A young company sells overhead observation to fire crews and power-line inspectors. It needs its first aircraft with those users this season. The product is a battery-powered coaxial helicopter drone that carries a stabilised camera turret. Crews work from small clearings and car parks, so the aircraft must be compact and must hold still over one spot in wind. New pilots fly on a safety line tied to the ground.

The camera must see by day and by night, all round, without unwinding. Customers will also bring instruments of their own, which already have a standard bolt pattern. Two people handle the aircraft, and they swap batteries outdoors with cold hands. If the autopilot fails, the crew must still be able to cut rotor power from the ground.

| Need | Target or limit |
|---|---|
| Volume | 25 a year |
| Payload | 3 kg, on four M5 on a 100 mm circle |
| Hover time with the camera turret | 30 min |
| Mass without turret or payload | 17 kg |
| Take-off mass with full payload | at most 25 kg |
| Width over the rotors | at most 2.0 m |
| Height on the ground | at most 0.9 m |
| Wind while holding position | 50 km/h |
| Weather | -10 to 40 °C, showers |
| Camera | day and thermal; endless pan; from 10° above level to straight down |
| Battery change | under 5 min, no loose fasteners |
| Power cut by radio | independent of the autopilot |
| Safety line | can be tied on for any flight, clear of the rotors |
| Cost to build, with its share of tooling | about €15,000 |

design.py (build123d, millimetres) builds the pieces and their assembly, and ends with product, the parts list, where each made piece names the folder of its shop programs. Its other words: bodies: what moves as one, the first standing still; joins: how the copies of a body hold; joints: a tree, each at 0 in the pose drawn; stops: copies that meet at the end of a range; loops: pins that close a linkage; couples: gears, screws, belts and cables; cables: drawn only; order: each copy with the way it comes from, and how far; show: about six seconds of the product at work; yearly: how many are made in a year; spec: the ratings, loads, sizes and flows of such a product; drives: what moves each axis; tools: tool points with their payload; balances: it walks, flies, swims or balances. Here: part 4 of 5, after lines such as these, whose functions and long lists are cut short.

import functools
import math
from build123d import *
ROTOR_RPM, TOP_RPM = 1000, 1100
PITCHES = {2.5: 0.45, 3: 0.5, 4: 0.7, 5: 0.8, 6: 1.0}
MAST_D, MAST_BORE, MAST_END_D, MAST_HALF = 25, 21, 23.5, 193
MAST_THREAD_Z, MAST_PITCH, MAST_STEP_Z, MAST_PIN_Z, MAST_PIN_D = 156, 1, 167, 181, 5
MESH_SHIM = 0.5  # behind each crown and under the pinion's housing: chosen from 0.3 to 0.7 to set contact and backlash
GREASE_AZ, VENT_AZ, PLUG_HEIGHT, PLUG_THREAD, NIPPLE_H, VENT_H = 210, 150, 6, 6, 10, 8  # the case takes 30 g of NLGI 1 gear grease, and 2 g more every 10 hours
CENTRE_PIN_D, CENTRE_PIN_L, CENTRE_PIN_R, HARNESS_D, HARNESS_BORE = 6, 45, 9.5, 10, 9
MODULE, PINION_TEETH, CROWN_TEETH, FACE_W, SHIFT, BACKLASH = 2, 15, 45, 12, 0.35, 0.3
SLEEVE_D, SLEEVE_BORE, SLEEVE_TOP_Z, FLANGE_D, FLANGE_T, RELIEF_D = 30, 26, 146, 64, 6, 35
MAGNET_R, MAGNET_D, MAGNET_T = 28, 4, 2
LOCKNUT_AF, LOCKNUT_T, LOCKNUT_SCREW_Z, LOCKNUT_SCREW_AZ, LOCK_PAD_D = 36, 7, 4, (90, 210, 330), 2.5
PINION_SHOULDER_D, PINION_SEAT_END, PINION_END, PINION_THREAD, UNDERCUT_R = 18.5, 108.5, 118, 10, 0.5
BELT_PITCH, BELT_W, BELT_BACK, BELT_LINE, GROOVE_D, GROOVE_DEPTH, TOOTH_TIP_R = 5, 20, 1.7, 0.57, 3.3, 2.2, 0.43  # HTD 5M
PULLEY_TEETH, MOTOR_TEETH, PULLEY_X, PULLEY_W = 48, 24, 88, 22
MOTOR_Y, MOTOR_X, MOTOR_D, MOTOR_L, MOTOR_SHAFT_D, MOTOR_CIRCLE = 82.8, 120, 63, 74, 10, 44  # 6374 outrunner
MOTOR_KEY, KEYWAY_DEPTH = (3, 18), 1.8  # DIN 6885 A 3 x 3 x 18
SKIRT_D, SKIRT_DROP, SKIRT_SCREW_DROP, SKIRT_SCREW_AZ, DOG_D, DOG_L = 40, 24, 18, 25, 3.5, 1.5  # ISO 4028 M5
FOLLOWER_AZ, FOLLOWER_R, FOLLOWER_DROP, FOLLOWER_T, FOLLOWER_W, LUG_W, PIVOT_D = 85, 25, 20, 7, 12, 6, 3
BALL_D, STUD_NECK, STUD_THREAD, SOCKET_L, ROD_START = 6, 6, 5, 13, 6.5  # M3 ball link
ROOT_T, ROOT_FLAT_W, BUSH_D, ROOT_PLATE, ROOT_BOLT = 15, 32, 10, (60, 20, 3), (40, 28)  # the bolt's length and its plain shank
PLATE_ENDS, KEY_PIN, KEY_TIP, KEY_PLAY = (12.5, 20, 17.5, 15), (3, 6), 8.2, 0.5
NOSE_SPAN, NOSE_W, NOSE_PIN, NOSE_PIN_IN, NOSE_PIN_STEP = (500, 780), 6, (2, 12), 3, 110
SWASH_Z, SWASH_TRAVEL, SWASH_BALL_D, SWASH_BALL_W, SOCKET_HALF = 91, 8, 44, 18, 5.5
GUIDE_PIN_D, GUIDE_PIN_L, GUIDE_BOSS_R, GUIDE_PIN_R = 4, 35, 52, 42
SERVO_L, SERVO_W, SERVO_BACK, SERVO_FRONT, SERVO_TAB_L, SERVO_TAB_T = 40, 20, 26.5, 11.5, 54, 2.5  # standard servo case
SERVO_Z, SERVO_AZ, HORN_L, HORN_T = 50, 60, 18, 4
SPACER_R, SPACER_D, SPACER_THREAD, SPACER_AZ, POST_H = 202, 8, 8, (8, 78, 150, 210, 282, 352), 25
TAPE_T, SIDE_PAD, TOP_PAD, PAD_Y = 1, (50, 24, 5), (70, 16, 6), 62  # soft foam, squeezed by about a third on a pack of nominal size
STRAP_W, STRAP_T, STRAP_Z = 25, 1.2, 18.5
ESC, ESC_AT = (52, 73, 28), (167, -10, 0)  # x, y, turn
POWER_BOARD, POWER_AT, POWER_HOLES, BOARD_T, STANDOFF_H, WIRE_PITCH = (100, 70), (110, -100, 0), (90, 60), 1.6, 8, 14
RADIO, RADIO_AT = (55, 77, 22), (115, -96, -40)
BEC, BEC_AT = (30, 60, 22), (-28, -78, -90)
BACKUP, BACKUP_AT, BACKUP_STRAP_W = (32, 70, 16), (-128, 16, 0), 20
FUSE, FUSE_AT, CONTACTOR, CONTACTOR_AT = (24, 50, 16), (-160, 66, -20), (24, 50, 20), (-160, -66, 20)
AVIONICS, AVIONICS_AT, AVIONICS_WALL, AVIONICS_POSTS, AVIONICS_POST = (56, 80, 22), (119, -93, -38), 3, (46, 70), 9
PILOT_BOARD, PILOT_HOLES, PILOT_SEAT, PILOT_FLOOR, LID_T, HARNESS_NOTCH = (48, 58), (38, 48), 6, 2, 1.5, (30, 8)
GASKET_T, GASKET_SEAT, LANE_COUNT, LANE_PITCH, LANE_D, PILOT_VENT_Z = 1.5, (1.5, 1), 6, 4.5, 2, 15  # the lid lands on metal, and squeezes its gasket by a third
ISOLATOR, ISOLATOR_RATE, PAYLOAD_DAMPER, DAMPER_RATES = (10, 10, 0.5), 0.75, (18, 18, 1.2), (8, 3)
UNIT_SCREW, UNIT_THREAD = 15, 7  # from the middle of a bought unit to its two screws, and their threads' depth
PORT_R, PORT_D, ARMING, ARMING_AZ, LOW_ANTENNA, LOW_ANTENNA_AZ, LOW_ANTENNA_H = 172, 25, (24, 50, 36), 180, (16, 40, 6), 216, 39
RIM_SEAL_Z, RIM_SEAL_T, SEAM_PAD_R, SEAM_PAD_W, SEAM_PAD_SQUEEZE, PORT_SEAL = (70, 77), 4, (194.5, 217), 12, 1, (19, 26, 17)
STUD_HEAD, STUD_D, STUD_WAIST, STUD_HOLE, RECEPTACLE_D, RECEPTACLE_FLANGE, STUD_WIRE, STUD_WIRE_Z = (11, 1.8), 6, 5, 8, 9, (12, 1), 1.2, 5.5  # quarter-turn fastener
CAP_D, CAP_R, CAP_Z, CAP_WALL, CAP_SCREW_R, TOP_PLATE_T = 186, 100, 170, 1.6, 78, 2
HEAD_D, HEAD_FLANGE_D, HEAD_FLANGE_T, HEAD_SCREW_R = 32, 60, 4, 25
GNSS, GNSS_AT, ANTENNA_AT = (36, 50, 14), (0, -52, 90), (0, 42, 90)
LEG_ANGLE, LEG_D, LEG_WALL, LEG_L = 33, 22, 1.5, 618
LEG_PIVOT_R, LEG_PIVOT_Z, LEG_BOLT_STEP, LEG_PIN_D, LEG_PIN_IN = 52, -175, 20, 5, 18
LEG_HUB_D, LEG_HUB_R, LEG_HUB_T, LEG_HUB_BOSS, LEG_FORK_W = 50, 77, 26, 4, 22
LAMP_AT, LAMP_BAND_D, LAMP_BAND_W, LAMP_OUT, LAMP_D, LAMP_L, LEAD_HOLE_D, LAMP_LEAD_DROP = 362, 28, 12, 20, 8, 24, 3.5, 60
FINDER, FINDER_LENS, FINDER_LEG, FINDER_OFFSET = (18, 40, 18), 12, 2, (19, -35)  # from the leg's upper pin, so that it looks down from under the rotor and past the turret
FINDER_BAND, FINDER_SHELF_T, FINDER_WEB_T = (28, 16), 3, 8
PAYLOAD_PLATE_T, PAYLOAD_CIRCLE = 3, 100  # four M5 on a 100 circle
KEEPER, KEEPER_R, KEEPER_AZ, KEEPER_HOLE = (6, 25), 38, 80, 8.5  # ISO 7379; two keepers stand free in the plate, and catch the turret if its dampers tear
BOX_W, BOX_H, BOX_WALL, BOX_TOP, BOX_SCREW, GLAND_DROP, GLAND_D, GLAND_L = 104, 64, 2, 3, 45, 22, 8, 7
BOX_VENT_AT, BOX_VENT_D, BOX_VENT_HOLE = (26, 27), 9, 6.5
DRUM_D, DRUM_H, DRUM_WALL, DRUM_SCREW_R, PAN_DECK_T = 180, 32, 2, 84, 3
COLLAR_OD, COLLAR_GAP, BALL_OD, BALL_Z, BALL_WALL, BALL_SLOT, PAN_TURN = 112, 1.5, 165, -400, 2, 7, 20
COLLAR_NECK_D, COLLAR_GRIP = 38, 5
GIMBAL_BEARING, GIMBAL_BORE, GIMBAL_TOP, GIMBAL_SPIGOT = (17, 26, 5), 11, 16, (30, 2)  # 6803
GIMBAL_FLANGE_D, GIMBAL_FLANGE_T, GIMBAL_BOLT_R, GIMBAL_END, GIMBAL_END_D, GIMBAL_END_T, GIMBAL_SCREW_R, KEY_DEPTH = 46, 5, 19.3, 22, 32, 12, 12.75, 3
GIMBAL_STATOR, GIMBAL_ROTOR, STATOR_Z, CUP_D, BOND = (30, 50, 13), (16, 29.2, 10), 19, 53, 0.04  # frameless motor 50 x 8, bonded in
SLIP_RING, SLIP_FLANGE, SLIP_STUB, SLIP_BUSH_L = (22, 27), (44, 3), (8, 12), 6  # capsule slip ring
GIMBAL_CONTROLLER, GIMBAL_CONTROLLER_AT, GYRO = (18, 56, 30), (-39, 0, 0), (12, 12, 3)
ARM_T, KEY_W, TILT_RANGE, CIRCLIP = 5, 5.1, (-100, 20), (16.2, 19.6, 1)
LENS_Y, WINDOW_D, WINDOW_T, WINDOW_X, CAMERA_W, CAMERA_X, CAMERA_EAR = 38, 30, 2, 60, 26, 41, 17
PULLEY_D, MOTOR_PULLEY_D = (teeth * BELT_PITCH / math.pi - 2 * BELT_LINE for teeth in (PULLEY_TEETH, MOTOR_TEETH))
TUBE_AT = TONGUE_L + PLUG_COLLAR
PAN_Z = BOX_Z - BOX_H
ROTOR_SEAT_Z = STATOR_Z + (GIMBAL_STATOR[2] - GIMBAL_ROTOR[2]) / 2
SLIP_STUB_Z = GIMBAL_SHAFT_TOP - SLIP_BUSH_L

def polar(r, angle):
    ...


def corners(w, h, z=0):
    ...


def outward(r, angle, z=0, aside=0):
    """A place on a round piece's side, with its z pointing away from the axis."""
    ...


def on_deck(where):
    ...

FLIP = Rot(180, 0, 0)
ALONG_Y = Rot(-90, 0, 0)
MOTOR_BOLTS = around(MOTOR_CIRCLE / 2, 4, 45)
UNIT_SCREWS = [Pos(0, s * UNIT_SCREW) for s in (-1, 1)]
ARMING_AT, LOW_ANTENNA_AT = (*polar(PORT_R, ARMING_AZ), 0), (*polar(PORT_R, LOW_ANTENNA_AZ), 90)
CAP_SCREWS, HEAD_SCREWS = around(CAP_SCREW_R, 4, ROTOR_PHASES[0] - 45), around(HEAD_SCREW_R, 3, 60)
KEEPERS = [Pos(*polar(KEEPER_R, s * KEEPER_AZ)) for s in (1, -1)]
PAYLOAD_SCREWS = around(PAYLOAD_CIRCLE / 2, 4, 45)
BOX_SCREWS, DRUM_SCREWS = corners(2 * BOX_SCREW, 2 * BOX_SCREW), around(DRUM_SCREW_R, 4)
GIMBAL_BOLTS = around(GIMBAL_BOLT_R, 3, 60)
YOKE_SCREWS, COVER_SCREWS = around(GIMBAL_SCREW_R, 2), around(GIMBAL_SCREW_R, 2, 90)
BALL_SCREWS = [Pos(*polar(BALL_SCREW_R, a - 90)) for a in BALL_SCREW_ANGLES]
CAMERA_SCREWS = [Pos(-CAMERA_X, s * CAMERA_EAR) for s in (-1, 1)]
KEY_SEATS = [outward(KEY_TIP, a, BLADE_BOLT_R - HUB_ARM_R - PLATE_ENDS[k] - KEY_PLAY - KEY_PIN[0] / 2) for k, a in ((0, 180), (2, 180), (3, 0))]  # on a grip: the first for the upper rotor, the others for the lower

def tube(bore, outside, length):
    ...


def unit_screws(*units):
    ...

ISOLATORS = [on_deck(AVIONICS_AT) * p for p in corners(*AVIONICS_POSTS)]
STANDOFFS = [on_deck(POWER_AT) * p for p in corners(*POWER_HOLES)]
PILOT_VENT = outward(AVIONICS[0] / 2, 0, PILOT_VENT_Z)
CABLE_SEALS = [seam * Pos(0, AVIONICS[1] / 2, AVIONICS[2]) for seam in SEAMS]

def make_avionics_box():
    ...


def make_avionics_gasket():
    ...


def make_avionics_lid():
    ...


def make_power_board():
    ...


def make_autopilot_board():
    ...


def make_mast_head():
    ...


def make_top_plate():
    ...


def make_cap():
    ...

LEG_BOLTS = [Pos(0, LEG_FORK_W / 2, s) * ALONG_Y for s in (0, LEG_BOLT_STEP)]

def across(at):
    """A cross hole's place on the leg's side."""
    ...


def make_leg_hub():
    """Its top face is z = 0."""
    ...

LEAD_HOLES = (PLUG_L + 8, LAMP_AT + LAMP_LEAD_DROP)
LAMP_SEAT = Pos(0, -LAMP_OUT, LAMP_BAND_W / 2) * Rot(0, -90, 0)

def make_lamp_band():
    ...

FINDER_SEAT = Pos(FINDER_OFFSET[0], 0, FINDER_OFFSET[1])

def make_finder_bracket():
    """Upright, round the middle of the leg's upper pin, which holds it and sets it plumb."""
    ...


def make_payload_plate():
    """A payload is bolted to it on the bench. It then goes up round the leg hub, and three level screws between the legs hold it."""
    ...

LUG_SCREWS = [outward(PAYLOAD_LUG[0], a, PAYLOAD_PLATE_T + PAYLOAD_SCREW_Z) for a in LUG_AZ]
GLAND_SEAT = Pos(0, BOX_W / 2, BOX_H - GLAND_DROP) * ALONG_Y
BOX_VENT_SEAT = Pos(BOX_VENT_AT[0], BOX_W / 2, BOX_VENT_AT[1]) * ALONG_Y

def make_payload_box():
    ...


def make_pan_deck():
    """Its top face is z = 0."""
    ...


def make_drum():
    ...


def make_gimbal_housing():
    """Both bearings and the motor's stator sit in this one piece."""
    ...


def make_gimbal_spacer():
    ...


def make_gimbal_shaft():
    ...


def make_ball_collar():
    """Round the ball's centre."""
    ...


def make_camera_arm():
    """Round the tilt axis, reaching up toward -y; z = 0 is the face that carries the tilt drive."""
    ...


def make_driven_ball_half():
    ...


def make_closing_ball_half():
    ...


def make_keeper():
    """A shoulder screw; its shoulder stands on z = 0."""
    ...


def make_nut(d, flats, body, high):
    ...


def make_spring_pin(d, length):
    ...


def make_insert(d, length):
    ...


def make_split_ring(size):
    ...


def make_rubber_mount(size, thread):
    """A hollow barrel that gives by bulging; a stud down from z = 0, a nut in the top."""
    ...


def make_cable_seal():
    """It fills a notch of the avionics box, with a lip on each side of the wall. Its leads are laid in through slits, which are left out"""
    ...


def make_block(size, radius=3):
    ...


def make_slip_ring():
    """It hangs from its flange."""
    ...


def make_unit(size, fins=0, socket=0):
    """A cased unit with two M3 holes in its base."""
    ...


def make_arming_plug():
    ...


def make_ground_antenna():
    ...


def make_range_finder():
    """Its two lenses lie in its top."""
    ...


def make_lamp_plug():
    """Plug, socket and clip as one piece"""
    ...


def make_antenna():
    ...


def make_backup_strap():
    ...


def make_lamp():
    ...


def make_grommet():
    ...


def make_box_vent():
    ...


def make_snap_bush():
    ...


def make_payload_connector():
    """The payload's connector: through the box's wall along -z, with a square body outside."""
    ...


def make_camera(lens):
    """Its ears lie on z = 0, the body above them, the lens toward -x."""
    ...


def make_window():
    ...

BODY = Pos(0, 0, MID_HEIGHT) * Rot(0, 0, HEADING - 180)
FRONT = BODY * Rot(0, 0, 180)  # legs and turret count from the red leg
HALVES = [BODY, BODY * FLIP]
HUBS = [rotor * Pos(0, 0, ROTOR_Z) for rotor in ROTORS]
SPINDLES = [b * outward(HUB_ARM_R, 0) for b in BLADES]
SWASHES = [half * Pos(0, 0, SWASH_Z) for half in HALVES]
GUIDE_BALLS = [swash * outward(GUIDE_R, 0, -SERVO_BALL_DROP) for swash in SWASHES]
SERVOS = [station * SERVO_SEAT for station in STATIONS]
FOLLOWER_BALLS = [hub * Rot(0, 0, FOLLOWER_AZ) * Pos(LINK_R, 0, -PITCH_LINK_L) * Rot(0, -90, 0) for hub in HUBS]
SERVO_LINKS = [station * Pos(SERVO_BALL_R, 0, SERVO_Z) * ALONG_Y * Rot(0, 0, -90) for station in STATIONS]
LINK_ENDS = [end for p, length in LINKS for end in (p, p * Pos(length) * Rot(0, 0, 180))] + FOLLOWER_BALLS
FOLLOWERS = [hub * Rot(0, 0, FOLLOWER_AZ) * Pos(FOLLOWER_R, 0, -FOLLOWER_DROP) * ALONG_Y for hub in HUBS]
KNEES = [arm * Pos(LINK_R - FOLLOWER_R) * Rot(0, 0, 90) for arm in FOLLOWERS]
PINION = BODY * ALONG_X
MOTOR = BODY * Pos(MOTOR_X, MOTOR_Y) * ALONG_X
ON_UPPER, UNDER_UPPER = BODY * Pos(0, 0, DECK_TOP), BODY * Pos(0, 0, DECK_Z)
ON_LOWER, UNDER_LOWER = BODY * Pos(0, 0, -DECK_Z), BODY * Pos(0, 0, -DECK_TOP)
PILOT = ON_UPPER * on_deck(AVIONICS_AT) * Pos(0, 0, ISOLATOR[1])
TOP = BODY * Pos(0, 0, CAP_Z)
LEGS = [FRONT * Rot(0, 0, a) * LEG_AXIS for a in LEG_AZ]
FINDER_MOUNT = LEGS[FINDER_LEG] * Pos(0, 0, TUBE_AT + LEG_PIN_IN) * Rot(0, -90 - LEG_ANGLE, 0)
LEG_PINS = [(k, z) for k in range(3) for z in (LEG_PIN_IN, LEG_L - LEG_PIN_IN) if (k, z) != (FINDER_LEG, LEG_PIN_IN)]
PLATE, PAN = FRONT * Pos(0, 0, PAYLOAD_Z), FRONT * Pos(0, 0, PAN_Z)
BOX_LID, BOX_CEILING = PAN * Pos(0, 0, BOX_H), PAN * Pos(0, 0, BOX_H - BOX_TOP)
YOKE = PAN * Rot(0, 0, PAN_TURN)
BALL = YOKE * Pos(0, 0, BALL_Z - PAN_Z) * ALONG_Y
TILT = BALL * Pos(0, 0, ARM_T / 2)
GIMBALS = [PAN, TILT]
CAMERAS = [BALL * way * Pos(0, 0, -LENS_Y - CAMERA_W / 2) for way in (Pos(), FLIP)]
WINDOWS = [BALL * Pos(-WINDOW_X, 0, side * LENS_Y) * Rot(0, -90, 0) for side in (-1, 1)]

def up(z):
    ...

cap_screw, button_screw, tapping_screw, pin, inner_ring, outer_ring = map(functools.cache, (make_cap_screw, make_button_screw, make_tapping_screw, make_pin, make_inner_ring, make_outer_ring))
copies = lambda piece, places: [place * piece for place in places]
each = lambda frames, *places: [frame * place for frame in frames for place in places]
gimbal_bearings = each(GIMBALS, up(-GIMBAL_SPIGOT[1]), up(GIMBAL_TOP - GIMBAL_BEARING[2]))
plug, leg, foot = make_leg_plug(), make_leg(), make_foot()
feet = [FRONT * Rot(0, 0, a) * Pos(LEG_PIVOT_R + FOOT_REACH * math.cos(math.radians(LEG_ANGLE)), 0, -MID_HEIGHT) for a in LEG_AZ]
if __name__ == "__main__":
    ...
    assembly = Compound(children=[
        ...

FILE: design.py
        *copies(tube(3, 4.2, STANDOFF_H), [ON_LOWER * p * FLIP for p in unit_screws(LOW_ANTENNA_AT)]),  # Antenna standoff
        ON_LOWER * on_deck(LOW_ANTENNA_AT) * FLIP * up(STANDOFF_H) * make_ground_antenna(),  # Ground antenna-1
        *copies(button_screw(3, 12), [ON_LOWER * p * FLIP * up(STANDOFF_H + LOW_ANTENNA[2]) for p in unit_screws(LOW_ANTENNA_AT)]),  # Antenna screw, nylon patch
        ON_UPPER * on_deck(BEC_AT) * make_unit(BEC, fins=4),  # Servo regulator-1
        ON_UPPER * on_deck(ARMING_AT) * make_unit(ARMING, socket=16),  # Arming socket-1
        ON_UPPER * on_deck(ARMING_AT) * up(ARMING[2]) * tube(*PORT_SEAL),  # Port seal-1
        ON_UPPER * on_deck(ARMING_AT) * up(ARMING[2]) * make_arming_plug(),  # Arming plug-1
        ON_UPPER * on_deck(FUSE_AT) * make_unit(FUSE),  # Main fuse-1
        ON_UPPER * on_deck(CONTACTOR_AT) * make_unit(CONTACTOR, fins=3),  # Main contactor-1
        ON_UPPER * on_deck(BACKUP_AT) * make_block((*BACKUP[:2], TAPE_T), 1),  # Backup tape-1
        ON_UPPER * on_deck(BACKUP_AT) * up(TAPE_T) * make_block(BACKUP),  # Backup battery-1
        UNDER_UPPER * on_deck(BACKUP_AT) * make_backup_strap(),  # Backup strap-1
        *copies(button_screw(3, 6), [UNDER_LOWER * p * FLIP for p in unit_screws(ESC_AT)] + [ON_LOWER * p for p in unit_screws(RADIO_AT)]
                + [UNDER_UPPER * p * FLIP for p in unit_screws(BEC_AT) + ISOLATORS]),  # Unit screw, thread lock
        *copies(button_screw(3, 8), [UNDER_UPPER * p * FLIP for p in unit_screws(ARMING_AT, FUSE_AT, CONTACTOR_AT)]
                + [TOP * up(-TOP_PLATE_T) * p * FLIP for p in unit_screws(GNSS_AT, ANTENNA_AT)]),  # Case screw, nylon patch
        *copies(tube(3, 4.2, STANDOFF_H), each([UNDER_LOWER], *STANDOFFS)),  # Board standoff
        UNDER_LOWER * on_deck(POWER_AT) * up(STANDOFF_H) * make_power_board(),  # Power board-1
        *copies(make_rubber_mount(ISOLATOR, 3), [ON_UPPER * p * up(ISOLATOR[1]) * FLIP for p in ISOLATORS]),  # Avionics isolator
        PILOT * make_avionics_box(),  # Avionics box-1
        PILOT * up(PILOT_SEAT) * make_autopilot_board(),  # Autopilot board-1
        *copies(make_cable_seal(), each([PILOT], *CABLE_SEALS)),  # Cable seal
        PILOT * up(AVIONICS[2] - GASKET_T) * make_avionics_gasket(),  # Avionics gasket-1
        PILOT * up(AVIONICS[2]) * make_avionics_lid(),  # Avionics lid-1
        *copies(button_screw(3, 6), each([UNDER_LOWER * up(STANDOFF_H + BOARD_T)], *STANDOFFS) + each([PILOT], *corners(*PILOT_HOLES, PILOT_SEAT + BOARD_T), *corners(*AVIONICS_POSTS, AVIONICS[2] + LID_T))),  # Board screw, thread lock

        TOP * make_mast_head(),  # Mast head-1
        BODY * outward(-HEAD_D / 2, 0, MAST_PIN_Z) * make_spring_pin(MAST_PIN_D, HEAD_D),  # Mast head pin-1
        *copies(make_snap_bush(), [BODY * up(MAST_HALF), PLATE * FLIP]),  # Cable bush
        TOP * up(-TOP_PLATE_T) * make_top_plate(),  # Top plate-1
        TOP * on_deck(GNSS_AT) * make_unit(GNSS),  # Satellite receiver-1
        TOP * on_deck(ANTENNA_AT) * make_antenna(),  # Radio antenna-1
        *copies(button_screw(3, 6), [TOP * up(-TOP_PLATE_T) * p * FLIP for p in HEAD_SCREWS]),  # Top plate screw, thread lock
        TOP * make_cap(),  # Cap-1
        *copies(tapping_screw(2.9, 9.5), [TOP * up(-TOP_PLATE_T) * p * FLIP for p in CAP_SCREWS]),  # Cap screw

        FRONT * up(-MAST_STEP_Z) * make_leg_hub(),  # Leg hub-1
        FRONT * outward(-LEG_HUB_D / 2, 0, -MAST_PIN_Z) * make_spring_pin(MAST_PIN_D, LEG_HUB_D),  # Leg hub pin-1
        LEGS[0] * plug,  # Red leg plug-1
        *copies(plug, LEGS[1:]),  # Leg plug
        LEGS[0] * up(TUBE_AT) * leg,  # Red leg-1
        *copies(leg, each(LEGS[1:], up(TUBE_AT))),  # Leg
        feet[0] * foot,  # Red foot-1
        *copies(foot, feet[1:]),  # Foot
        *copies(make_spring_pin(LEG_PIN_D, LEG_D), [LEGS[k] * across(TUBE_AT + z) * FLIP for k, z in LEG_PINS]),  # Leg pin
        *copies(cap_screw(5, 30), each(LEGS, *LEG_BOLTS)),  # Leg bolt
        *copies(make_nut(5, 8, 4.7, 6.2), each(LEGS, *[p * up(-LEG_FORK_W) * FLIP for p in LEG_BOLTS])),  # Leg nut
        LEGS[0] * up(TUBE_AT + LAMP_AT) * make_lamp_band(),  # Lamp band-1
        LEGS[0] * up(TUBE_AT + LAMP_AT) * LAMP_SEAT * make_lamp(),  # Heading lamp-1
        *copies(make_grommet(), [LEGS[0] * outward(LEG_D / 2, 270, TUBE_AT + z) for z in LEAD_HOLES]),  # Lead grommet
        LEGS[0] * up(TUBE_AT) * make_lamp_plug(),  # Lamp plug-1
        FINDER_MOUNT * make_finder_bracket(),  # Finder bracket-1
        FINDER_MOUNT * Pos(0, -FINDER_BAND[0] / 2) * ALONG_Y * make_spring_pin(LEG_PIN_D, FINDER_BAND[0]),  # Finder pin-1
        FINDER_MOUNT * FINDER_SEAT * FLIP * make_range_finder(),  # Range finder-1
        *copies(button_screw(3, 8), each([FINDER_MOUNT * FINDER_SEAT * up(FINDER_SHELF_T)], *UNIT_SCREWS)),  # Finder screw, nylon patch

        PLATE * make_payload_plate(),  # Payload plate-1
        *copies(cap_screw(4, 12), each([PLATE], *LUG_SCREWS)),  # Payload plate screw, nylon patch
        *copies(make_rubber_mount(PAYLOAD_DAMPER, 5), each([BOX_LID], *PAYLOAD_SCREWS)),  # Payload damper
        *copies(button_screw(5, 8), each([PLATE * up(PAYLOAD_PLATE_T)], *PAYLOAD_SCREWS)),  # Damper screw, thread lock
        *copies(make_insert(5, 8), each([BOX_LID], *PAYLOAD_SCREWS)),  # Damper insert
        *copies(make_keeper(), each([BOX_LID], *KEEPERS)),  # Turret keeper
        *copies(make_nut(5, 8, 4.7, 6.2), each([BOX_CEILING], *[p * FLIP for p in KEEPERS])),  # Keeper nut
        PAN * make_payload_box(),  # Payload box-1
        PAN * GLAND_SEAT * make_payload_connector(),  # Payload connector-1
        PAN * GLAND_SEAT * up(-BOX_WALL) * FLIP * make_nut(GLAND_D, 13, 4, 4),  # Connector nut-1
        *copies(make_box_vent(), [PAN * BOX_VENT_SEAT, PILOT * PILOT_VENT]),  # Box vent
        *copies(cap_screw(3, 8), each([PAN * up(5)], *BOX_SCREWS)),  # Box screw, nylon patch
        PAN * make_pan_deck(),  # Pan deck-1
        PAN * up(-PAN_DECK_T) * make_drum(),  # Turret drum-1
        *copies(tapping_screw(2.9, 9.5), each([PAN], *DRUM_SCREWS)),  # Drum screw
        *copies(make_gimbal_housing(), GIMBALS),  # Gimbal housing
        *copies(button_screw(3, 10), [frame * up(-t) * p * FLIP for frame, t in zip(GIMBALS, (PAN_DECK_T, ARM_T)) for p in GIMBAL_BOLTS]),  # Gimbal screw, thread lock
        *copies(inner_ring(GIMBAL_BEARING), gimbal_bearings),  # Gimbal bearing inner ring
        *copies(outer_ring(GIMBAL_BEARING), gimbal_bearings),  # Gimbal bearing outer ring
        *copies(make_gimbal_spacer(), each(GIMBALS, up(GIMBAL_BEARING[2] - GIMBAL_SPIGOT[1]))),  # Gimbal spacer
        *copies(make_gimbal_shaft(), [YOKE, TILT]),  # Gimbal shaft
        *copies(make_split_ring(CIRCLIP), each(GIMBALS, up(GIMBAL_TOP))),  # Gimbal circlip
        *copies(tube(*GIMBAL_STATOR), each(GIMBALS, up(STATOR_Z))),  # Gimbal stator
        *copies(tube(*GIMBAL_ROTOR), each(GIMBALS, up(ROTOR_SEAT_Z))),  # Gimbal rotor
        BOX_CEILING * make_slip_ring(),  # Slip ring stator-1
        PAN * up(SLIP_STUB_Z) * pin(SLIP_STUB[0], BOX_H - BOX_TOP - SLIP_RING[1] + SLIP_STUB[1] - SLIP_STUB_Z),  # Slip ring rotor-1
        PAN * up(SLIP_STUB_Z) * tube(SLIP_STUB[0] - 0.2, GIMBAL_BORE + 0.2, SLIP_BUSH_L),  # Slip ring bush-1
        *copies(button_screw(3, 6), each([BOX_LID], *UNIT_SCREWS)),  # Slip ring screw, nylon patch
        PAN * on_deck(GIMBAL_CONTROLLER_AT) * make_unit(GIMBAL_CONTROLLER),  # Gimbal controller-1
        *copies(button_screw(3, 8), [PAN * up(-PAN_DECK_T) * p * FLIP for p in unit_screws(GIMBAL_CONTROLLER_AT)]),  # Controller screw, thread lock
        YOKE * up(BALL_Z - PAN_Z) * make_ball_collar(),  # Ball collar-1
        *copies(button_screw(3, 12), each([YOKE, TILT], *[up(-GIMBAL_END - COLLAR_GRIP) * p * FLIP for p in COVER_SCREWS])),  # Collar screw, nylon patch
        TILT * make_camera_arm(),  # Camera arm-1
        *copies(cap_screw(3, 16), each([YOKE * up(GIMBAL_END_T - GIMBAL_END)], *YOKE_SCREWS)),  # Arm screw, thread lock
        BALL * make_driven_ball_half(),  # Driven ball half-1
        BALL * make_closing_ball_half(),  # Closing ball half-1
        *copies(tapping_screw(2.9, 13), each([BALL * up(4)], *BALL_SCREWS)),  # Shell screw
        CAMERAS[0] * make_camera(22),  # Day camera-1
        CAMERAS[1] * make_camera(18),  # Thermal camera-1
        CAMERAS[0] * Pos(-CAMERA_X, 0, CAMERA_W) * make_block(GYRO, 1),  # Camera gyro-1
        *copies(tapping_screw(2.2, 6.5), each(CAMERAS, *[up(2) * p for p in CAMERA_SCREWS])),  # Camera screw
        WINDOWS[0] * make_window(),  # Day window-1
        WINDOWS[1] * make_window(),  # Thermal window-1
    ])


# ---------------------------------------------------------------- the product
def at(place, *point):
    return [round(v, 3) for v in (place * Pos(*point) if point else place).position]


def way(place, *direction):
    return [round(v, 6) for v in (place * Pos(*direction)).position - place.position]


def of(name, k=0, count=1):
    """The k-th set of so many copies."""
    return [f"{name}-{k * count + i + 1}" for i in range(count)]


def one(name, k=0):
    return f"{name}-{k + 1}"


def made(name, material, finish, folder=None, **more):
    return {name: {"folder": folder or name.lower().replace(" ", "_"), "material": material, "finish": finish, **more}}


def bought(names, what, finish=None, material=None, grams=None, **more):
    words = {"bought": what, "finish": finish, "material": material, "grams": grams, **more}
    return {name: {k: v for k, v in words.items() if v is not None} for name in names.split("; ")}


def thread(male, d, start, end, pitch=None):
    return {"male": male, "d": d, "pitch": pitch or PITCHES[d], "from": list(start), "to": list(end)}


AL6, AL7, AL5, CRMO, POM = "aluminium 6061-T6", "aluminium 7075-T6", "aluminium 5052-H32", "alloy steel 42CrMo4", "acetal (POM)"
RED, BLACK, GREY, DARK = "#b3262a paint", "#1d1d20 paint", "#b9bbc2 paint", "#55565c paint"
LOCK, PATCH = ", thread lock", ", nylon patch"  # the patch where thread lock would craze plastics, or the screw comes out often
BASE_THREADS = [thread(False, 3, at(p), at(p, 0, 0, UNIT_THREAD)) for p in UNIT_SCREWS]
LINK = "ball link M3 with 6 mm ball stud"
SWASH_SERVO = "brushless servo 40 x 20 mm 7.4 V, 3.5 N m stall, steel gears, magnetic encoder, IP67, with 18 mm horn"
GIMBAL_MOTOR = "frameless brushless torque motor 50 x 8 mm 44 V, 0.3 N m continuous, with ring encoder"
SLIP_UNIT = "capsule slip ring 22 mm, 18 circuits 60 V 2 A and two video channels"
OUTRUNNER = "ventilated brushless outrunner motor 63 x 74 mm 44 V 3 kW 170 rpm/V with Hall encoder and thermistor"
FOAM_PAD = "self-adhesive EPDM foam pad, cut to {} x {} x {}"
QUARTER_TURN = f"quarter-turn fastener {STUD_D} mm: captive slotted stud and knurled, flanged receptacle with spring wire"
SPRINGY = ("stainless steel", "stainless spring steel 301")

pieces = {
    **made("Gearbox centre", AL6, "aluminium"),
    **made("Mast", CRMO, "blackened steel", threads=[thread(True, MAST_D, (0, 0, s * MAST_STEP_Z), (0, 0, s * MAST_THREAD_Z), MAST_PITCH) for s in (1, -1)]),
    **made("Locknut", CRMO, "blackened steel", threads=[thread(False, MAST_D, (0, 0, 0), (0, 0, LOCKNUT_T), MAST_PITCH), *[thread(False, 4, *[(*polar(d / 2, a), LOCKNUT_SCREW_Z) for d in (LOCKNUT_AF, MAST_D)]) for a in LOCKNUT_SCREW_AZ]]),
    **made("Crown gear", "case-hardening steel 16MnCr5", "steel"),
    **made("Bevel pinion", "case-hardening steel 16MnCr5", "steel", threads=[thread(True, PINION_THREAD, (0, 0, PINION_END), (0, 0, PINION_SEAT_END + 1.7), 1)]),
    **made("Rotor sleeve", CRMO, "blackened steel"),
    **made("Gearbox neck", AL6, "dark grey anodised aluminium"),
    **made("Pinion housing", AL6, "aluminium"),
    **made("Bearing spacer", "stainless steel 303", "stainless steel"),
    **made("Pulley spacer", "stainless steel 303", "stainless steel"),
    **made("Housing shim", "stainless steel 304", "stainless steel"),
    **made("Motor plate", AL6, "aluminium"),
    **made("Fan duct", "PA12", "black plastic"),
    **made("Rotor hub", AL7, "#7d2427 anodised aluminium"),
    **made("Blade spindle", CRMO, "blackened steel"),
    **made("Grip retainer", "stainless steel 303", "stainless steel"),
    **made("Blade grip", AL7, "#b3262a anodised aluminium"),
    **made("Pitch arm", AL7, "#b3262a anodised aluminium"),
    **made("Upper rotor blade", "spruce", "white paint"),
    **made("Lower rotor blade", "spruce", "white paint"),
    **made("Blade nose", "brass C360", "white paint"),
    **made("Upper outer root plate", AL6, "white paint"),
    **made("Upper inner root plate", AL6, "white paint"),
    **made("Lower outer root plate", AL6, "white paint"),
    **made("Lower inner root plate", AL6, "white paint"),
    **made("Root bush", "stainless steel 303", "stainless steel"),
    **made("Swash ball", POM, "black plastic"),
    **made("Swash fixed ring", AL7, "aluminium"),
    **made("Swash socket ring", AL7, "aluminium"),
    **made("Swash turning ring", AL7, "#b3262a anodised aluminium"),
    **made("Swash guide", POM, "black plastic"),
    **made("Follower arm", POM, "black plastic"),
    **made("Follower link", AL7, "black anodised aluminium"),
    **made("Servo mount", AL6, "aluminium"),
    **made("Upper deck", AL7, "black anodised aluminium"),
    **made("Lower deck", AL7, "black anodised aluminium"),
    **made("Deck spacer", AL6, "aluminium"),
    **made("Ported cone half", "ABS", GREY),
    **made("Plain cone half", "ABS", GREY),
    **made("Cone strap", "PA12", "light grey plastic"),
    **made("Seam pad", "foam", "black rubber"),  # closed-cell EPDM
    **made("Belly shell", "ABS", GREY),
    **made("Vented belly shell", "ABS", GREY),
    **made("Seam post", "PA12", "#2a2a30 plastic"),
    **made("Battery tray", "PA12", "black plastic"),
    **made("Avionics box", AL6, "aluminium"),
    **made("Avionics lid", AL5, "aluminium"),
    **made("Avionics gasket", "foam", "black rubber"),  # closed-cell EPDM, self-adhesive
    **made("Power board", "FR4", "green plastic"),
    **made("Autopilot board", "FR4", "green plastic"),
    **made("Mast head", AL6, "black anodised aluminium"),
    **made("Top plate", AL6, "black anodised aluminium"),
    **made("Cap", "PA12", "#cfd3dc paint"),
    **made("Leg hub", AL7, "black anodised aluminium"),
    **made("Leg plug", AL7, BLACK), **made("Red leg plug", AL7, RED, "leg_plug"),
    **made("Leg", AL7, BLACK), **made("Red leg", AL7, RED, "leg"),
    **made("Foot", "PA12", BLACK), **made("Red foot", "PA12", RED, "foot"),
    **made("Lamp band", "PA12", "black plastic"),
    **made("Finder bracket", "PA12", "black plastic"),
    **made("Payload plate", AL6, "black anodised aluminium"),
    **made("Payload box", "PA12", DARK),
    **made("Pan deck", AL6, "aluminium"),
    **made("Turret drum", "PA12", GREY),
    **made("Gimbal housing", AL6, "aluminium"),
    **made("Gimbal spacer", AL6, "aluminium"),
    **made("Gimbal shaft", AL7, "aluminium"),
    **made("Ball collar", "PA12", "#96938e paint"),
    **made("Camera arm", AL6, "dark grey anodised aluminium"),
    **made("Driven ball half", "PA12", GREY),
    **made("Closing ball half", "PA12", GREY),

    **bought("Centre pin", f"spring pin ISO 8752 {CENTRE_PIN_D} x {CENTRE_PIN_L}", *SPRINGY, 6.3),
    **bought("Mast head pin", f"spring pin ISO 8752 {MAST_PIN_D} x {HEAD_D}", *SPRINGY, 3.1),
    **bought("Leg hub pin", f"spring pin ISO 8752 {MAST_PIN_D} x {LEG_HUB_D}", *SPRINGY, 4.8),
    **bought("Leg pin", f"spring pin ISO 8752 {LEG_PIN_D} x {LEG_D}", *SPRINGY, 2.1),
    **bought("Finder pin", f"spring pin ISO 8752 {LEG_PIN_D} x {FINDER_BAND[0]}", *SPRINGY, 2.7),
    **bought("Key pin", "spring pin ISO 8752 {} x {}".format(*KEY_PIN), *SPRINGY, 0.2),
    **bought("Guide pin", f"grooved pin ISO 8745 {GUIDE_PIN_D} x {GUIDE_PIN_L}", "stainless steel", "stainless steel 303", 3.4),
    **bought("Follower pin", f"grooved pin ISO 8742 {PIVOT_D} x {FOLLOWER_W}", "stainless steel", "stainless steel 303", 0.7),
    **bought(f"Crown screw{LOCK}; Housing screw{LOCK}", "ISO4762 M4x12"),
    **bought(f"Neck screw{LOCK}", "ISO4762 M4x14"),
    **bought(f"Hub screw{LOCK}", "dog-point set screw ISO 4028 M5 x 6", "blackened steel", "steel", 0.6, threads=[thread(True, 5, (0, 0, 6 - DOG_L), (0, 0, 0))]),
    **bought(f"Locknut set screw{LOCK}", "set screw M4 x 6 with brass pad", "blackened steel", "steel", 0.4, threads=[thread(True, 4, (0, 0, 6 - DOG_L), (0, 0, 0))]),
    **bought(f"Payload plate screw{PATCH}", "ISO4762 M4x12"),
    **bought(f"Spindle bolt{LOCK}", "ISO4762 M6x12"),
    **bought(f"Pitch arm screw{LOCK}", "ISO4762 M3x10"),
    **bought(f"Swash screw{LOCK}", "ISO4762 M2.5x10"),
    **bought(f"Box screw{PATCH}", "ISO4762 M3x8"),
    **bought(f"Arm screw{LOCK}", "ISO4762 M3x16"),
    **bought("Leg bolt", "ISO4762 M5x30"), **bought(f"Cross bolt{LOCK}", "ISO4762 M5x25"),  # class 12.9
    **bought("Root bolt", "blade bolt M6 x {} with {} mm plain shank, class 12.9".format(*ROOT_BOLT), "blackened steel", "bolt steel 23MnB4", 10, threads=[thread(True, 6, (0, 0, -ROOT_BOLT[1]), (0, 0, -ROOT_BOLT[0]))]),
    **bought("Turret keeper", "shoulder screw ISO 7379 {} x {} M5".format(*KEEPER), "blackened steel", "bolt steel 23MnB4", 9, threads=[thread(True, 5, (0, 0, 0), (0, 0, -9.5))]),
    **bought("Nose pin", "ISO2338 {}x{}".format(*NOSE_PIN)),
    **bought("Pulley key", "parallel key DIN 6885 A {0} x {0} x {1}".format(*MOTOR_KEY), "steel", "steel C45", 1.2),
    **bought(f"Damper screw{LOCK}", "ISO7380 M5x8"),
    **bought(f"Motor screw{LOCK}", "ISO7380 M4x14"),
    **bought(f"Motor plate screw{LOCK}", "ISO7380 M4x10"),
    **bought(f"Cone screw{PATCH}; Spacer screw{LOCK}", "ISO7380 M4x8"),
    **bought(f"Collar screw{PATCH}; Antenna screw{PATCH}", "ISO7380 M3x12"),
    **bought(f"Fan screw{PATCH}", "ISO4762 M3x30"),
    **bought(f"Gimbal screw{LOCK}", "ISO7380 M3x10"),
    **bought(f"Guide screw{PATCH}; Case screw{PATCH}; Finder screw{PATCH}; Tray screw{PATCH}; Servo screw{LOCK}; Controller screw{LOCK}", "ISO7380 M3x8"),
    **bought("; ".join(f"{name} screw{LOCK}" for name in ("Mount", "Unit", "Board", "Top plate")), "ISO7380 M3x6"),
    **bought(f"Slip ring screw{PATCH}; Strap screw{PATCH}", "ISO7380 M3x6"),
    **bought(f"Ring screw{LOCK}", "flanged button screw ISO 7380-2 M3 x 6", "steel", "steel", 0.6, threads=[thread(True, 3, (0, 0, 0), (0, 0, -6))]),
    **bought(f"Pulley set screw{LOCK}", "ISO4026 M4x10"),
    **bought("Seam post screw; Cap screw; Drum screw; Duct screw", "TAPPING 2.9x9.5"),
    **bought("Shell screw", "TAPPING 2.9x13"),
    **bought("Camera screw", "TAPPING 2.2x6.5"),
    **bought("Leg nut; Keeper nut", "ISO7040 M5"), **bought("Root nut", "ISO7040 M6"),
    **bought(f"Pinion nut{LOCK}", "ISO4035 M10x1"), **bought("Pinion washer", "ISO7089 M10"),
    **bought("Fan insert; Strap insert", "INSERT M3x4"), **bought("Damper insert", "INSERT M5x8"),
    **bought("Belly stud", QUARTER_TURN, "stainless steel", "stainless steel 303", 2.5), **bought("Belly receptacle", QUARTER_TURN, "stainless steel", "stainless steel 303", 2),
    **bought("Stud retainer", f"retaining grommet for a {STUD_D} mm quarter-turn stud", "black rubber", "rubber EPDM", 0.1),
    **bought("Rim seal", f"self-adhesive closed-cell EPDM foam tape {RIM_SEAL_Z[1] - RIM_SEAL_Z[0]} x {RIM_SEAL_T}, cut to 600", "light grey rubber", "foam", 2.5),
    **bought("Port seal", "silicone tube {} x {}, cut to {}".format(*PORT_SEAL), "black rubber", "silicone", 3.5),
    **bought("Tray nut", "CLINCH M3"), **bought("Board standoff; Antenna standoff", f"STANDOFF M3x{STANDOFF_H}"),  # in their hardened kinds, which 7075 sheet needs
    **bought("Pitch rod", "ROD M3x40"), **bought("Short rod", "ROD M3x14"),
    **bought("Speed magnet", f"MAGNET {MAGNET_D}x{MAGNET_T}"), **bought("Neck O-ring", "ORING 91x1.5"), **bought("Housing O-ring", "ORING 34x1.5"),
    **bought("Pinion bearing inner ring; Pinion bearing outer ring", "ball bearing 6902-2RS sealed, 15 x 28 x 7", "steel", "bearing steel 100Cr6", 8),
    **bought("Grip bearing inner ring; Grip bearing outer ring", "ball bearing 6801-2RS sealed, 12 x 21 x 5", "steel", "bearing steel 100Cr6", 3),
    **bought("Gimbal bearing inner ring; Gimbal bearing outer ring", "ball bearing 6803-2RS sealed, 17 x 26 x 5", "steel", "bearing steel 100Cr6", 4),
    **bought("Rotor bearing inner ring; Rotor bearing outer ring", "angular-contact ball bearing 71905 sealed, 25 x 42 x 9", "steel", "bearing steel 100Cr6", 21),
    **bought("Swash bearing inner ring; Swash bearing outer ring", "thin-section ball bearing 6711 sealed, 55 x 68 x 7", "steel", "bearing steel 100Cr6", 25),
    **bought("Thrust bearing housing race; Thrust bearing shaft race", "thrust ball bearing F12-21M, 12 x 21 x 5", "steel", "bearing steel 100Cr6", 3),
    **bought("Guide ball", "drilled steel ball 8 mm, 4 mm bore", "steel", "bearing steel 100Cr6", 1.4),
    **bought("Grease nipple", "grease nipple DIN 71412 M6", "zinc steel", "steel", 2.5, threads=[thread(True, PLUG_THREAD, (0, 0, 0), (0, 0, -PLUG_THREAD))]),
    **bought("Gearbox vent", "membrane vent plug M6", "stainless steel", "stainless steel 303", 3, threads=[thread(True, PLUG_THREAD, (0, 0, 0), (0, 0, -PLUG_THREAD))]),
    **bought("Crown shim", f"shim ring {MAST_D} x {SLEEVE_D} x {MESH_SHIM}", "steel", "spring steel", 0.8),
    **bought("Grip shim", "shim ring 12 x 15 x 1", "steel", "spring steel", 0.5),
    **bought("Swash stop ring", "snap ring DIN 5417 for a 35 mm shaft", "steel", "spring steel", 3.1, flexible=True),
    **bought("Gimbal circlip", "circlip DIN 471 17", "blackened steel", "spring steel", 0.8, flexible=True),
    **bought("Lip seal", "radial lip seal 30 x 40 x 4 NBR", "black rubber", "rubber NBR", 4),
    **bought("Freewheel", "sprag freewheel bearing CSK12, 12 x 32 x 10, 9.3 N m", "steel", "bearing steel 100Cr6", 40),
    **bought("Toothed belt", "toothed belt HTD 350-5M, 20 mm wide", "black rubber", "rubber CR", 26),
    **bought("Belt pulley", "toothed pulley HTD 5M, 48 teeth, 32 mm bore", "aluminium", AL6, 135),

    **bought("Motor pulley", "toothed pulley HTD 5M, 24 teeth, flanged, 10 mm bore with keyway", "aluminium", AL6, 58,
             threads=[thread(False, 4, (MOTOR_SHAFT_D / 2, 0, PULLEY_W / 2), (MOTOR_PULLEY_D / 2 - GROOVE_DEPTH, 0, PULLEY_W / 2))]),
    **bought("Motor stator", OUTRUNNER, "black anodised aluminium", "steel", 540, threads=[thread(False, 4, at(p), at(p, 0, 0, 9)) for p in MOTOR_BOLTS]),
    **bought("Motor rotor", OUTRUNNER, "black anodised aluminium", "steel", 310),
    **bought("Cooling fan", "axial fan 60 x 60 x 25 mm 12 V 4.8 W, 68 m3/h free, 160 Pa shut, IP55", "black plastic", "PBT-GF30 V0", 60),
    # speed sensors, link balls and cone posts go in with thread lock too
    **bought("Speed sensor", "Hall speed sensor M5 5 V", "stainless steel", "stainless steel 303", 3, threads=[thread(True, 5, (0, 0, 16), (0, 0, 0))]),
    **bought("Link ball", LINK, "stainless steel", "stainless steel 303", 1.3, threads=[thread(True, 3, (0, 0, STUD_NECK), (0, 0, STUD_NECK + STUD_THREAD))]),
    **bought("Link socket", LINK, "black plastic", "PA6", 0.4, threads=[thread(False, 3, (SOCKET_L, 0, 0), (ROD_START - 1, 0, 0))]),
    **bought("Swash servo case", SWASH_SERVO, "black anodised aluminium", AL6, 68),
    **bought("Swash servo horn", SWASH_SERVO, "#b3262a anodised aluminium", AL6, 8,
             threads=[thread(False, 3, (-HORN_L, 0, SERVO_FRONT + 1 + HORN_T), (-HORN_L, 0, SERVO_FRONT + 1))]),
    **bought("Gimbal stator", GIMBAL_MOTOR, "blackened steel", "steel", 62), **bought("Gimbal rotor", GIMBAL_MOTOR, "steel", "steel", 26),
    **bought("Slip ring stator", SLIP_UNIT, "black plastic", "PBT-GF30", 22, threads=[thread(False, 3, at(p), at(p, 0, 0, -SLIP_FLANGE[1])) for p in UNIT_SCREWS]),
    **bought("Slip ring rotor", SLIP_UNIT, "black plastic", "PBT-GF30", 4),
    **bought("Slip ring bush", f"silicone tube {SLIP_STUB[0]} x {GIMBAL_BORE}, cut to {SLIP_BUSH_L}", "black rubber", "silicone", 0.3),
    **bought("Gimbal controller", "two-axis gimbal stabiliser 60 V with motor drivers, video encoder and 12 V camera supply, 3 W", "black anodised aluminium", AL6, 45, threads=BASE_THREADS),
    **bought("Camera gyro", "three-axis gyro module 5 V", "black plastic", "plastic", 1),
    **bought("Cone post", "hexagon standoff M4 x 25 male-female", "aluminium", AL6, 2.8, threads=[thread(True, 4, (0, 0, 0), (0, 0, -8)), thread(False, 4, (0, 0, POST_H), (0, 0, POST_H - 10))]),
    **bought("Avionics isolator", f"hollow silicone gel vibration mount 10 x 10 M3, {ISOLATOR_RATE} N/mm each way, loss factor 0.4", "black rubber", "silicone", 1.2, threads=[thread(True, 3, (0, 0, 0), (0, 0, -5)), thread(False, 3, (0, 0, ISOLATOR[1]), (0, 0, ISOLATOR[1] - 5))]),
    **bought("Payload damper", "hollow silicone vibration mount 18 x 18 M5, {} N/mm along and {} across, loss factor 0.3".format(*DAMPER_RATES), "black rubber", "silicone", 7, threads=[thread(True, 5, (0, 0, 0), (0, 0, -7)), thread(False, 5, (0, 0, PAYLOAD_DAMPER[1]), (0, 0, PAYLOAD_DAMPER[1] - 7))]),
    **bought("Flight battery", "lithium-polymer battery pack 6S 22.2 V 22 Ah with protection board and thermistor", "#23262e plastic", "plastic", 2480),
    **bought("Backup battery", "lithium-polymer backup battery pack 2S 7.4 V 1 Ah 30 A with protection board and thermistor", "blue plastic", "plastic", 60),
    **bought("Tray pad", FOAM_PAD.format(*SIDE_PAD), "black rubber", "foam", 0.7),
    **bought("Deck pad", FOAM_PAD.format(*TOP_PAD), "black rubber", "foam", 0.9),
    **bought("Battery plug", "keyed two-pole battery plug 60 V 150 A, IP67", "#e0b020 plastic", "PA6-GF30 V0", 15),
    **bought("Main fuse", "bolt-down fuse 58 V 100 A in its closed holder", "black plastic", "PA6-GF30 V0", 30, threads=BASE_THREADS),
    **bought("Main contactor", "potted latching solid-state contactor 60 V 150 A with soft start", "black plastic", "PA6-GF30 V0", 45, threads=BASE_THREADS),
    **bought("Backup tape", f"low-profile self-adhesive hook-and-loop tape, cut to {BACKUP[0]} x {BACKUP[1]}", "black fabric", "PA6", 1.5),
    **bought("Backup strap", "hook-and-loop strap 20 mm with buckle", "black fabric", "fabric", 3, flexible=True),
    **bought("Battery strap", f"hook-and-loop strap {STRAP_W} mm with buckle", "black fabric", "fabric", 12, flexible=True),
    **bought("Motor controller", "potted brushless motor controller 12S 120 A with governor and heat sink", "black anodised aluminium", AL6, 190, threads=BASE_THREADS),
    **bought("Servo regulator", "potted step-down regulator 60 V to 7.4 V 25 A with backup input and charger", "black anodised aluminium", AL6, 80, threads=BASE_THREADS),
    **bought("Radio", "command and video radio 2.4 GHz 8 W with two antenna ports, two supply inputs 7 to 16 V and remote cut-off relay", "aluminium", AL6, 130, threads=BASE_THREADS),
    **bought("Range finder", "laser range finder 5 V 0.7 W, IP67, with keyed socket", "black plastic", "ABS", 20, threads=BASE_THREADS),
    **bought("Satellite receiver", "satellite receiver with patch antenna and compass 5 V", "black plastic", "ABS", 35, threads=BASE_THREADS),
    **bought("Radio antenna", "stub antenna 2.4 GHz on a flange", "black plastic", "ABS", 14, threads=BASE_THREADS),
    **bought("Ground antenna", "antenna 2.4 GHz in a 22 mm radome, on a flange", "black plastic", "ABS", 18),
    **bought("Arming socket", "arming switch socket 60 V 150 A with a second pole of 30 A", "black plastic", "PA6-GF30 V0", 35, threads=BASE_THREADS),
    **bought("Arming plug", "two-pole arming plug 60 V 150 A with grip", "#34343c plastic", "PA6-GF30 V0", 20),
    **bought("Heading lamp", "amber LED marker lamp 12 V 0.5 W", "#ffb43c plastic", "PC", 2),
    **bought("Payload connector", "right-angle M8 hybrid panel connector IEC 63171-6, two power poles 60 V 8 A and one Ethernet pair", "light grey plastic", "PA6", 4, threads=[thread(True, GLAND_D, (0, 0, -1), (0, 0, -GLAND_L), 1)]),
    **bought("Connector nut", "ISO4035 M8x1"),
    **bought("Box vent", f"push-in membrane vent for a {BOX_VENT_HOLE} mm hole", "black rubber", "TPE", 0.3),
    **bought("Cable seal", "slit cable entry seal {} x {} for six 2 mm leads".format(*HARNESS_NOTCH), "black rubber", "rubber EPDM", 1.4),
    **bought("Lamp plug", "keyed two-pole inline plug and socket 12 V 1 A, IP67, in an adhesive clip", "black plastic", "PA6", 2),
    **bought("Harness bush", "nylon cable bush 10 x 9 x 40", "white plastic", "PA6", 0.7),
    **bought("Cable bush", f"nylon snap bush for a {MAST_BORE} mm hole", "black plastic", "PA6", 0.9),
    **bought("Lead grommet", "push-in rubber grommet for a 3.5 mm hole", "black rubber", "rubber EPDM", 0.1),
    **bought("Day camera", "day camera module 1080p 12 V 2 W", "black anodised aluminium", AL6, 45),
    **bought("Thermal camera", "thermal camera module 640 x 512 12 V 1.5 W", "black anodised aluminium", AL6, 40),
    **bought("Day window", "optical glass window 30 x 2", "clear", "glass", 3.5),
    **bought("Thermal window", "germanium window 30 x 2", "#30343c plastic", "glass", 7.5),
}

SIDES = ("upper", "lower")
CONE_HALVES, SHELLS = ("Ported cone half", "Plain cone half"), {"Vented belly shell-1": (0, 3), "Belly shell-1": (1, 2)}  # each shell with its studs
SERVO_BALLS, FOLLOWER_BALL = 12, 24  # where these links start among the link ends, after the pitch links
blade_name = lambda k: one(("Upper rotor blade", "Lower rotor blade")[k // 3], k % 3)
root_plates = lambda k: [one(f"{SIDES[k // 3].capitalize()} {face} root plate", k % 3) for face in ("outer", "inner")]
key_pins = lambda k: [one("Key pin", i) for i in ((k,) if k < 3 else (2 * k - 3, 2 * k - 2))]  # one in an upper grip, two in a lower
key_seats = lambda k: KEY_SEATS[:1] if k < 3 else KEY_SEATS[1:]
leg_name = lambda name, k: one(f"Red {name.lower()}") if k == 0 else one(name, k - 1)
leg_pins = lambda k: [one("Leg pin", i) for i, (leg, _) in enumerate(LEG_PINS) if leg == k] + ["Finder pin-1"] * (k == FINDER_LEG)

bodies = {
    "frame": [],
    "pinion": ["Bevel pinion-1", *of("Pinion bearing inner ring", 0, 2), "Bearing spacer-1", "Pulley spacer-1", "Belt pulley-1", *of("Freewheel", 0, 2), "Pinion washer-1", f"Pinion nut{LOCK}-1"],
    "motor": ["Motor rotor-1", "Motor pulley-1", "Pulley key-1", f"Pulley set screw{LOCK}-1"],
}
joints = [
    {"name": "pinion", "type": "hinge", "on": "frame", "moves": "pinion", "at": at(PINION), "axis": way(PINION, 0, 0, 1)},
    {"name": "motor", "type": "hinge", "on": "frame", "moves": "motor", "at": at(MOTOR), "axis": way(MOTOR, 0, 0, 1)},
]
loops, stops = [], []
drives = [{"joint": "upper rotor", "by": ["Motor stator-1", "Motor rotor-1"], "rated": 17, "peak": 21, "speed": 6 * TOP_RPM}]  # both rotors together: 55 and 68 A, through 6 : 1
joins = [
    *[[pin, "Gearbox centre-1", "press"] for pin in of("Centre pin", 0, 2)],
    *[[ring, "Pinion housing-1", "press"] for ring in of("Pinion bearing outer ring", 0, 2)],
    *[[wheel, part, "press"] for wheel in of("Freewheel", 0, 2) for part in ("Belt pulley-1", "Bevel pinion-1")],
    *[[part, "Lower deck-1", "press"] for part in of("Tray nut", 0, 8) + of("Board standoff", 0, 4) + of("Antenna standoff", 0, 2)],
    *[[receptacle, one("Seam post", k), "press"] for k in range(2) for receptacle in of("Belly receptacle", k, 2)],
    *[[one("Stud retainer", k), shell, "press"] for shell, own in SHELLS.items() for k in own],
    *[[insert, "Fan duct-1", "press"] for insert in of("Fan insert", 0, 4)], *[[insert, one("Cone strap", k), "press"] for k in range(4) for insert in of("Strap insert", k, 3)],
    *[[strap, one("Plain cone half", h), "glue"] for h in range(2) for strap in of("Cone strap", h, 2)],
    *[[seal, one(half, h), "glue"] for h in range(2) for seal, half in zip(of("Rim seal", h, 2), CONE_HALVES)],
    ["Seam pad-1", "Plain cone half-1", "glue"], ["Seam pad-2", "Ported cone half-1", "glue"], ["Port seal-1", "Ported cone half-1", "press"],
    *[[insert, "Payload box-1", "press"] for insert in of("Damper insert", 0, 4)],
    *[[one("Battery strap", k), one("Flight battery", k), "tie"] for k in range(2)], ["Backup strap-1", "Backup battery-1", "tie"],
    *[[pad, one("Battery tray", k), "glue"] for k in range(2) for pad in of("Tray pad", k, 4)], *[[pad, "Upper deck-1", "glue"] for pad in of("Deck pad", 0, 4)],
    *[["Backup tape-1", part, "glue"] for part in ("Upper deck-1", "Backup battery-1")],  # hook on one and loop on the other, which part by hand
    # plugs are held by their sprung contacts and pull out by hand
    *[[one("Battery plug", k), one("Flight battery", k), "press"] for k in range(2)], ["Arming plug-1", "Arming socket-1", "press"],
    *[[pin, leg_name("Leg", k), "press"] for k in range(3) for pin in leg_pins(k)], ["Finder pin-1", "Finder bracket-1", "press"],
    *[[leg_name(end, k), leg_name("Leg", k), "glue"] for k in range(3) for end in ("Leg plug", "Foot")],
    ["Mast head pin-1", "Mast head-1", "press"], ["Leg hub pin-1", "Leg hub-1", "press"], ["Cable bush-1", "Mast-1", "press"], ["Cable bush-2", "Payload plate-1", "press"],
    ["Lamp band-1", "Red leg-1", "glue"], ["Heading lamp-1", "Lamp band-1", "glue"], ["Harness bush-1", "Gearbox centre-1", "glue"],
    *[[grommet, "Red leg-1", "press"] for grommet in of("Lead grommet", 0, 2)], ["Lamp plug-1", "Red leg-1", "glue"], ["Box vent-1", "Payload box-1", "press"],
    ["Box vent-2", "Avionics box-1", "press"], ["Avionics gasket-1", "Avionics lid-1", "glue"],
    ["Day window-1", "Driven ball half-1", "glue"], ["Thermal window-1", "Closing ball half-1", "glue"], ["Camera gyro-1", "Day camera-1", "glue"],
    ["Slip ring bush-1", "Slip ring rotor-1", "press"], ["Slip ring bush-1", "Gimbal shaft-1", "press"],
]


def joint(name, kind, on, place, travel=None, axis=(0, 0, 1)):
    joints.append({"name": name, "type": kind, "on": on, "moves": name, "at": at(place), "axis": way(place, *axis), **({"range": list(travel)} if travel else {})})


def ball_loop(first, second, place):
    loops.append({"between": [first, second], "type": "ball", "at": at(place), "axis": way(place, 0, 0, 1)})


for h, side in enumerate(SIDES):
    rotor, lift, swash, turning, arm, knee, guide = (f"{side} {name}" for name in ("rotor", "swash lift", "swashplate", "swash ring", "follower arm", "follower link", "guide ball"))
    bodies[rotor] = [one("Crown gear", h), *of(f"Crown screw{LOCK}", h, 6), one("Rotor sleeve", h), one("Speed magnet", h), *of("Rotor bearing outer ring", h, 2), one("Rotor hub", h), one("Follower pin", h),
                     *[c for name in (f"Hub screw{LOCK}", "Blade spindle", f"Cross bolt{LOCK}", "Thrust bearing shaft race", "Grip retainer", f"Spindle bolt{LOCK}") for c in of(name, h, 3)],
                     *of("Grip bearing inner ring", h, 6), *of("Grip shim", h, 6)]
    bodies[lift] = [one("Swash ball", h)]
    bodies[swash] = [one("Swash fixed ring", h), one("Swash socket ring", h), *of(f"Swash screw{LOCK}", h, 3), one("Swash bearing inner ring", h), one("Guide pin", h)]
    bodies[turning] = [one("Swash turning ring", h), one("Swash bearing outer ring", h), *of(f"Ring screw{LOCK}", h, 3), one("Link ball", FOLLOWER_BALL + h)]
    bodies[arm] = [one("Follower arm", h)]
    bodies[knee] = [one("Follower link", h), one("Follower pin", 2 + h), one("Short rod", 6 + h), one("Link socket", FOLLOWER_BALL + h)]
    joint(rotor, "hinge", "frame", HUBS[h])
    joint(lift, "slide", "frame", SWASHES[h], (-SWASH_TRAVEL, SWASH_TRAVEL))
    joint(swash, "ball", lift, SWASHES[h])
    joint(turning, "hinge", swash, SWASHES[h])
    joint(arm, "hinge", rotor, FOLLOWERS[h])
    joint(knee, "hinge", arm, KNEES[h])
    ball_loop(knee, turning, FOLLOWER_BALLS[h])
    bodies[guide] = [one("Guide ball", h)]
    joint(guide, "slide", swash, GUIDE_BALLS[h])
    loops.append({"between": ["frame", guide], "type": "slot", "at": at(GUIDE_BALLS[h]), "axis": way(GUIDE_BALLS[h], 0, 0, 1), "along": [0, 0, 1]})
    stops += [{"joint": lift, "at": s * SWASH_TRAVEL, "between": [one("Swash ball", h), one(part, h)]} for s, part in ((-1, "Gearbox neck"), (1, "Swash stop ring"))]
    joins += [[one("Speed magnet", h), one("Rotor sleeve", h), "glue"], [one("Lip seal", h), one("Gearbox neck", h), "press"],
              [one("Rotor bearing outer ring", 2 * h), one("Rotor sleeve", h), "press"], [one("Rotor bearing outer ring", 2 * h + 1), one("Rotor hub", h), "press"],
              [one("Swash bearing outer ring", h), one("Swash turning ring", h), "press"], [one("Guide pin", h), one("Swash fixed ring", h), "press"],
              [one("Follower pin", h), one("Rotor hub", h), "press"], [one("Follower pin", 2 + h), one("Follower link", h), "press"],
              [one("Swash stop ring", h), one("Gearbox neck", h), "snap"]]
    for i in range(3):
        k = 3 * h + i
        pitch, link, servo, rod = (f"{side} {name} {i + 1}" for name in ("blade pitch", "pitch link", "servo", "servo link"))
        bodies[pitch] = [one("Blade grip", k), *of("Grip bearing outer ring", k, 2), one("Thrust bearing housing race", k), one("Pitch arm", k), *of(f"Pitch arm screw{LOCK}", k, 2),
                         one("Link ball", 2 * k + 1), blade_name(k), one("Blade nose", k), *of("Nose pin", k, 3), *root_plates(k), *key_pins(k), one("Root bush", k), one("Root bolt", k), one("Root nut", k)]
        bodies[link] = [one("Pitch rod", k), *of("Link socket", k, 2)]
        bodies[servo] = [one("Swash servo horn", k), one("Link ball", SERVO_BALLS + 2 * k)]
        bodies[rod] = [one("Short rod", k), *of("Link socket", SERVO_BALLS // 2 + k, 2)]
        bodies[turning].append(one("Link ball", 2 * k))
        bodies[swash].append(one("Link ball", SERVO_BALLS + 2 * k + 1))
        joint(pitch, "hinge", rotor, SPINDLES[k], (-14, 14))
        joint(link, "ball", pitch, LINK_ENDS[2 * k + 1])
        ball_loop(link, turning, LINK_ENDS[2 * k])
        joint(servo, "hinge", "frame", SERVOS[k] * up(SERVO_FRONT), (-25, 25))
        joint(rod, "ball", servo, SERVO_LINKS[k])
        ball_loop(rod, swash, LINK_ENDS[SERVO_BALLS + 2 * k + 1])
        drives.append({"joint": servo, "by": [one("Swash servo case", k), one("Swash servo horn", k)], "rated": 1.2, "peak": 3, "speed": 500})
        joins += [*[[part, blade_name(k), "glue"] for part in (one("Root bush", k), one("Blade nose", k), *of("Nose pin", k, 3), *root_plates(k))],
                  *[[pin, one("Blade nose", k), "glue"] for pin in of("Nose pin", k, 3)], *[[plate, one("Root bush", k), "glue"] for plate in root_plates(k)],
                  *[[pin, one("Blade grip", k), "press"] for pin in key_pins(k)],
                  *[[ring, one("Blade grip", k), "press"] for ring in of("Grip bearing outer ring", k, 2)]]

bodies["camera pan"] = ["Gimbal shaft-1", *of("Gimbal bearing inner ring", 0, 2), "Gimbal spacer-1", "Gimbal circlip-1", "Ball collar-1", *of(f"Collar screw{PATCH}", 0, 2), "Camera arm-1", *of(f"Arm screw{LOCK}", 0, 2),
                        "Gimbal rotor-1", "Slip ring rotor-1", "Slip ring bush-1", "Gimbal housing-2", *of("Gimbal bearing outer ring", 1, 2), "Gimbal stator-2", *of(f"Gimbal screw{LOCK}", 1, 3)]
bodies["camera tilt"] = ["Gimbal shaft-2", *of("Gimbal bearing inner ring", 1, 2), "Gimbal spacer-2", "Gimbal circlip-2", *of(f"Collar screw{PATCH}", 1, 2), "Driven ball half-1", "Closing ball half-1", *of("Shell screw", 0, 3),
                         "Gimbal rotor-2", "Day camera-1", "Thermal camera-1", "Camera gyro-1", *of("Camera screw", 0, 4), "Day window-1", "Thermal window-1"]
joint("camera pan", "hinge", "frame", PAN)
joint("camera tilt", "hinge", "camera pan", BALL, TILT_RANGE)
couples = [
    {"follows": "pinion", "drive": "upper rotor", "ratio": -CROWN_TEETH / PINION_TEETH, "between": ["Bevel pinion-1", "Crown gear-1"]},
    {"follows": "lower rotor", "drive": "pinion", "ratio": -PINION_TEETH / CROWN_TEETH, "between": ["Crown gear-2", "Bevel pinion-1"]},
    {"follows": "motor", "drive": "pinion", "between": ["Motor pulley-1", "Belt pulley-1"], "belt": "Toothed belt-1"},
]
for g, axis in enumerate(("pan", "tilt")):
    drives.append({"joint": f"camera {axis}", "by": [one("Gimbal stator", g), one("Gimbal rotor", g)], "rated": 0.3, "peak": 0.7, "speed": 300})  # direct, with no gears and no play
    joins += [[one("Gimbal circlip", g), one("Gimbal shaft", g), "snap"], [one("Gimbal stator", g), one("Gimbal housing", g), "glue"], [one("Gimbal rotor", g), one("Gimbal shaft", g), "glue"],
              *[[ring, one("Gimbal housing", g), "press"] for ring in of("Gimbal bearing outer ring", g, 2)]]
X, Y, Z = (1, 0, 0), (0, 1, 0), (0, 0, 1)
BACK, ASIDE, DOWN = (-1, 0, 0), (0, -1, 0), (0, 0, -1)


def put(copies, place=None, direction=Z, travel=30):
    """One step: the copies come along a direction of that place."""
    step = {"put": [copies] if isinstance(copies, str) else copies}
    return step if place is None else {**step, "from": way(place, *direction), "travel": travel}


def dodge(copy, place, *moves):
    """One step whose way has corners."""
    return {"put": [copy], "path": [way(place, *move) for move in moves]}


def group(name, steps, place, direction=Z, travel=30):
    return [{"group": name, "steps": steps}, put(f"@{name}", place, direction, travel)]


def rings(name, k):
    return [one(f"{name} inner ring", k), one(f"{name} outer ring", k)]


def link_end(k):
    return [one("Link socket", k), one("Link ball", k)]


def link_steps(rod, first):
    return [put(rod), put(link_end(first), LINK_ENDS[first], BACK, 15), put(link_end(first + 1), LINK_ENDS[first + 1], BACK, 15)]


def gearbox_half(h):
    half = HALVES[h]
    return [
        put(one("Crown shim", h), half, Z, 190),
        *group(f"{SIDES[h]} sleeve", [put(one("Rotor sleeve", h)), put(one("Speed magnet", h), half, Z, 130), put(rings("Rotor bearing", 2 * h), half, DOWN, 15), put(one("Crown gear", h), half, DOWN, 15),
                                      put(of(f"Crown screw{LOCK}", h, 6), half, DOWN, 25)], half, Z, 190),
        *group(f"{SIDES[h]} neck", [put(one("Gearbox neck", h)), put(one("Lip seal", h), half, DOWN, 15), put(one("Neck O-ring", h), half, DOWN, 10), put(one("Speed sensor", h), half, Z, 90)], half, Z, 175),
    ]
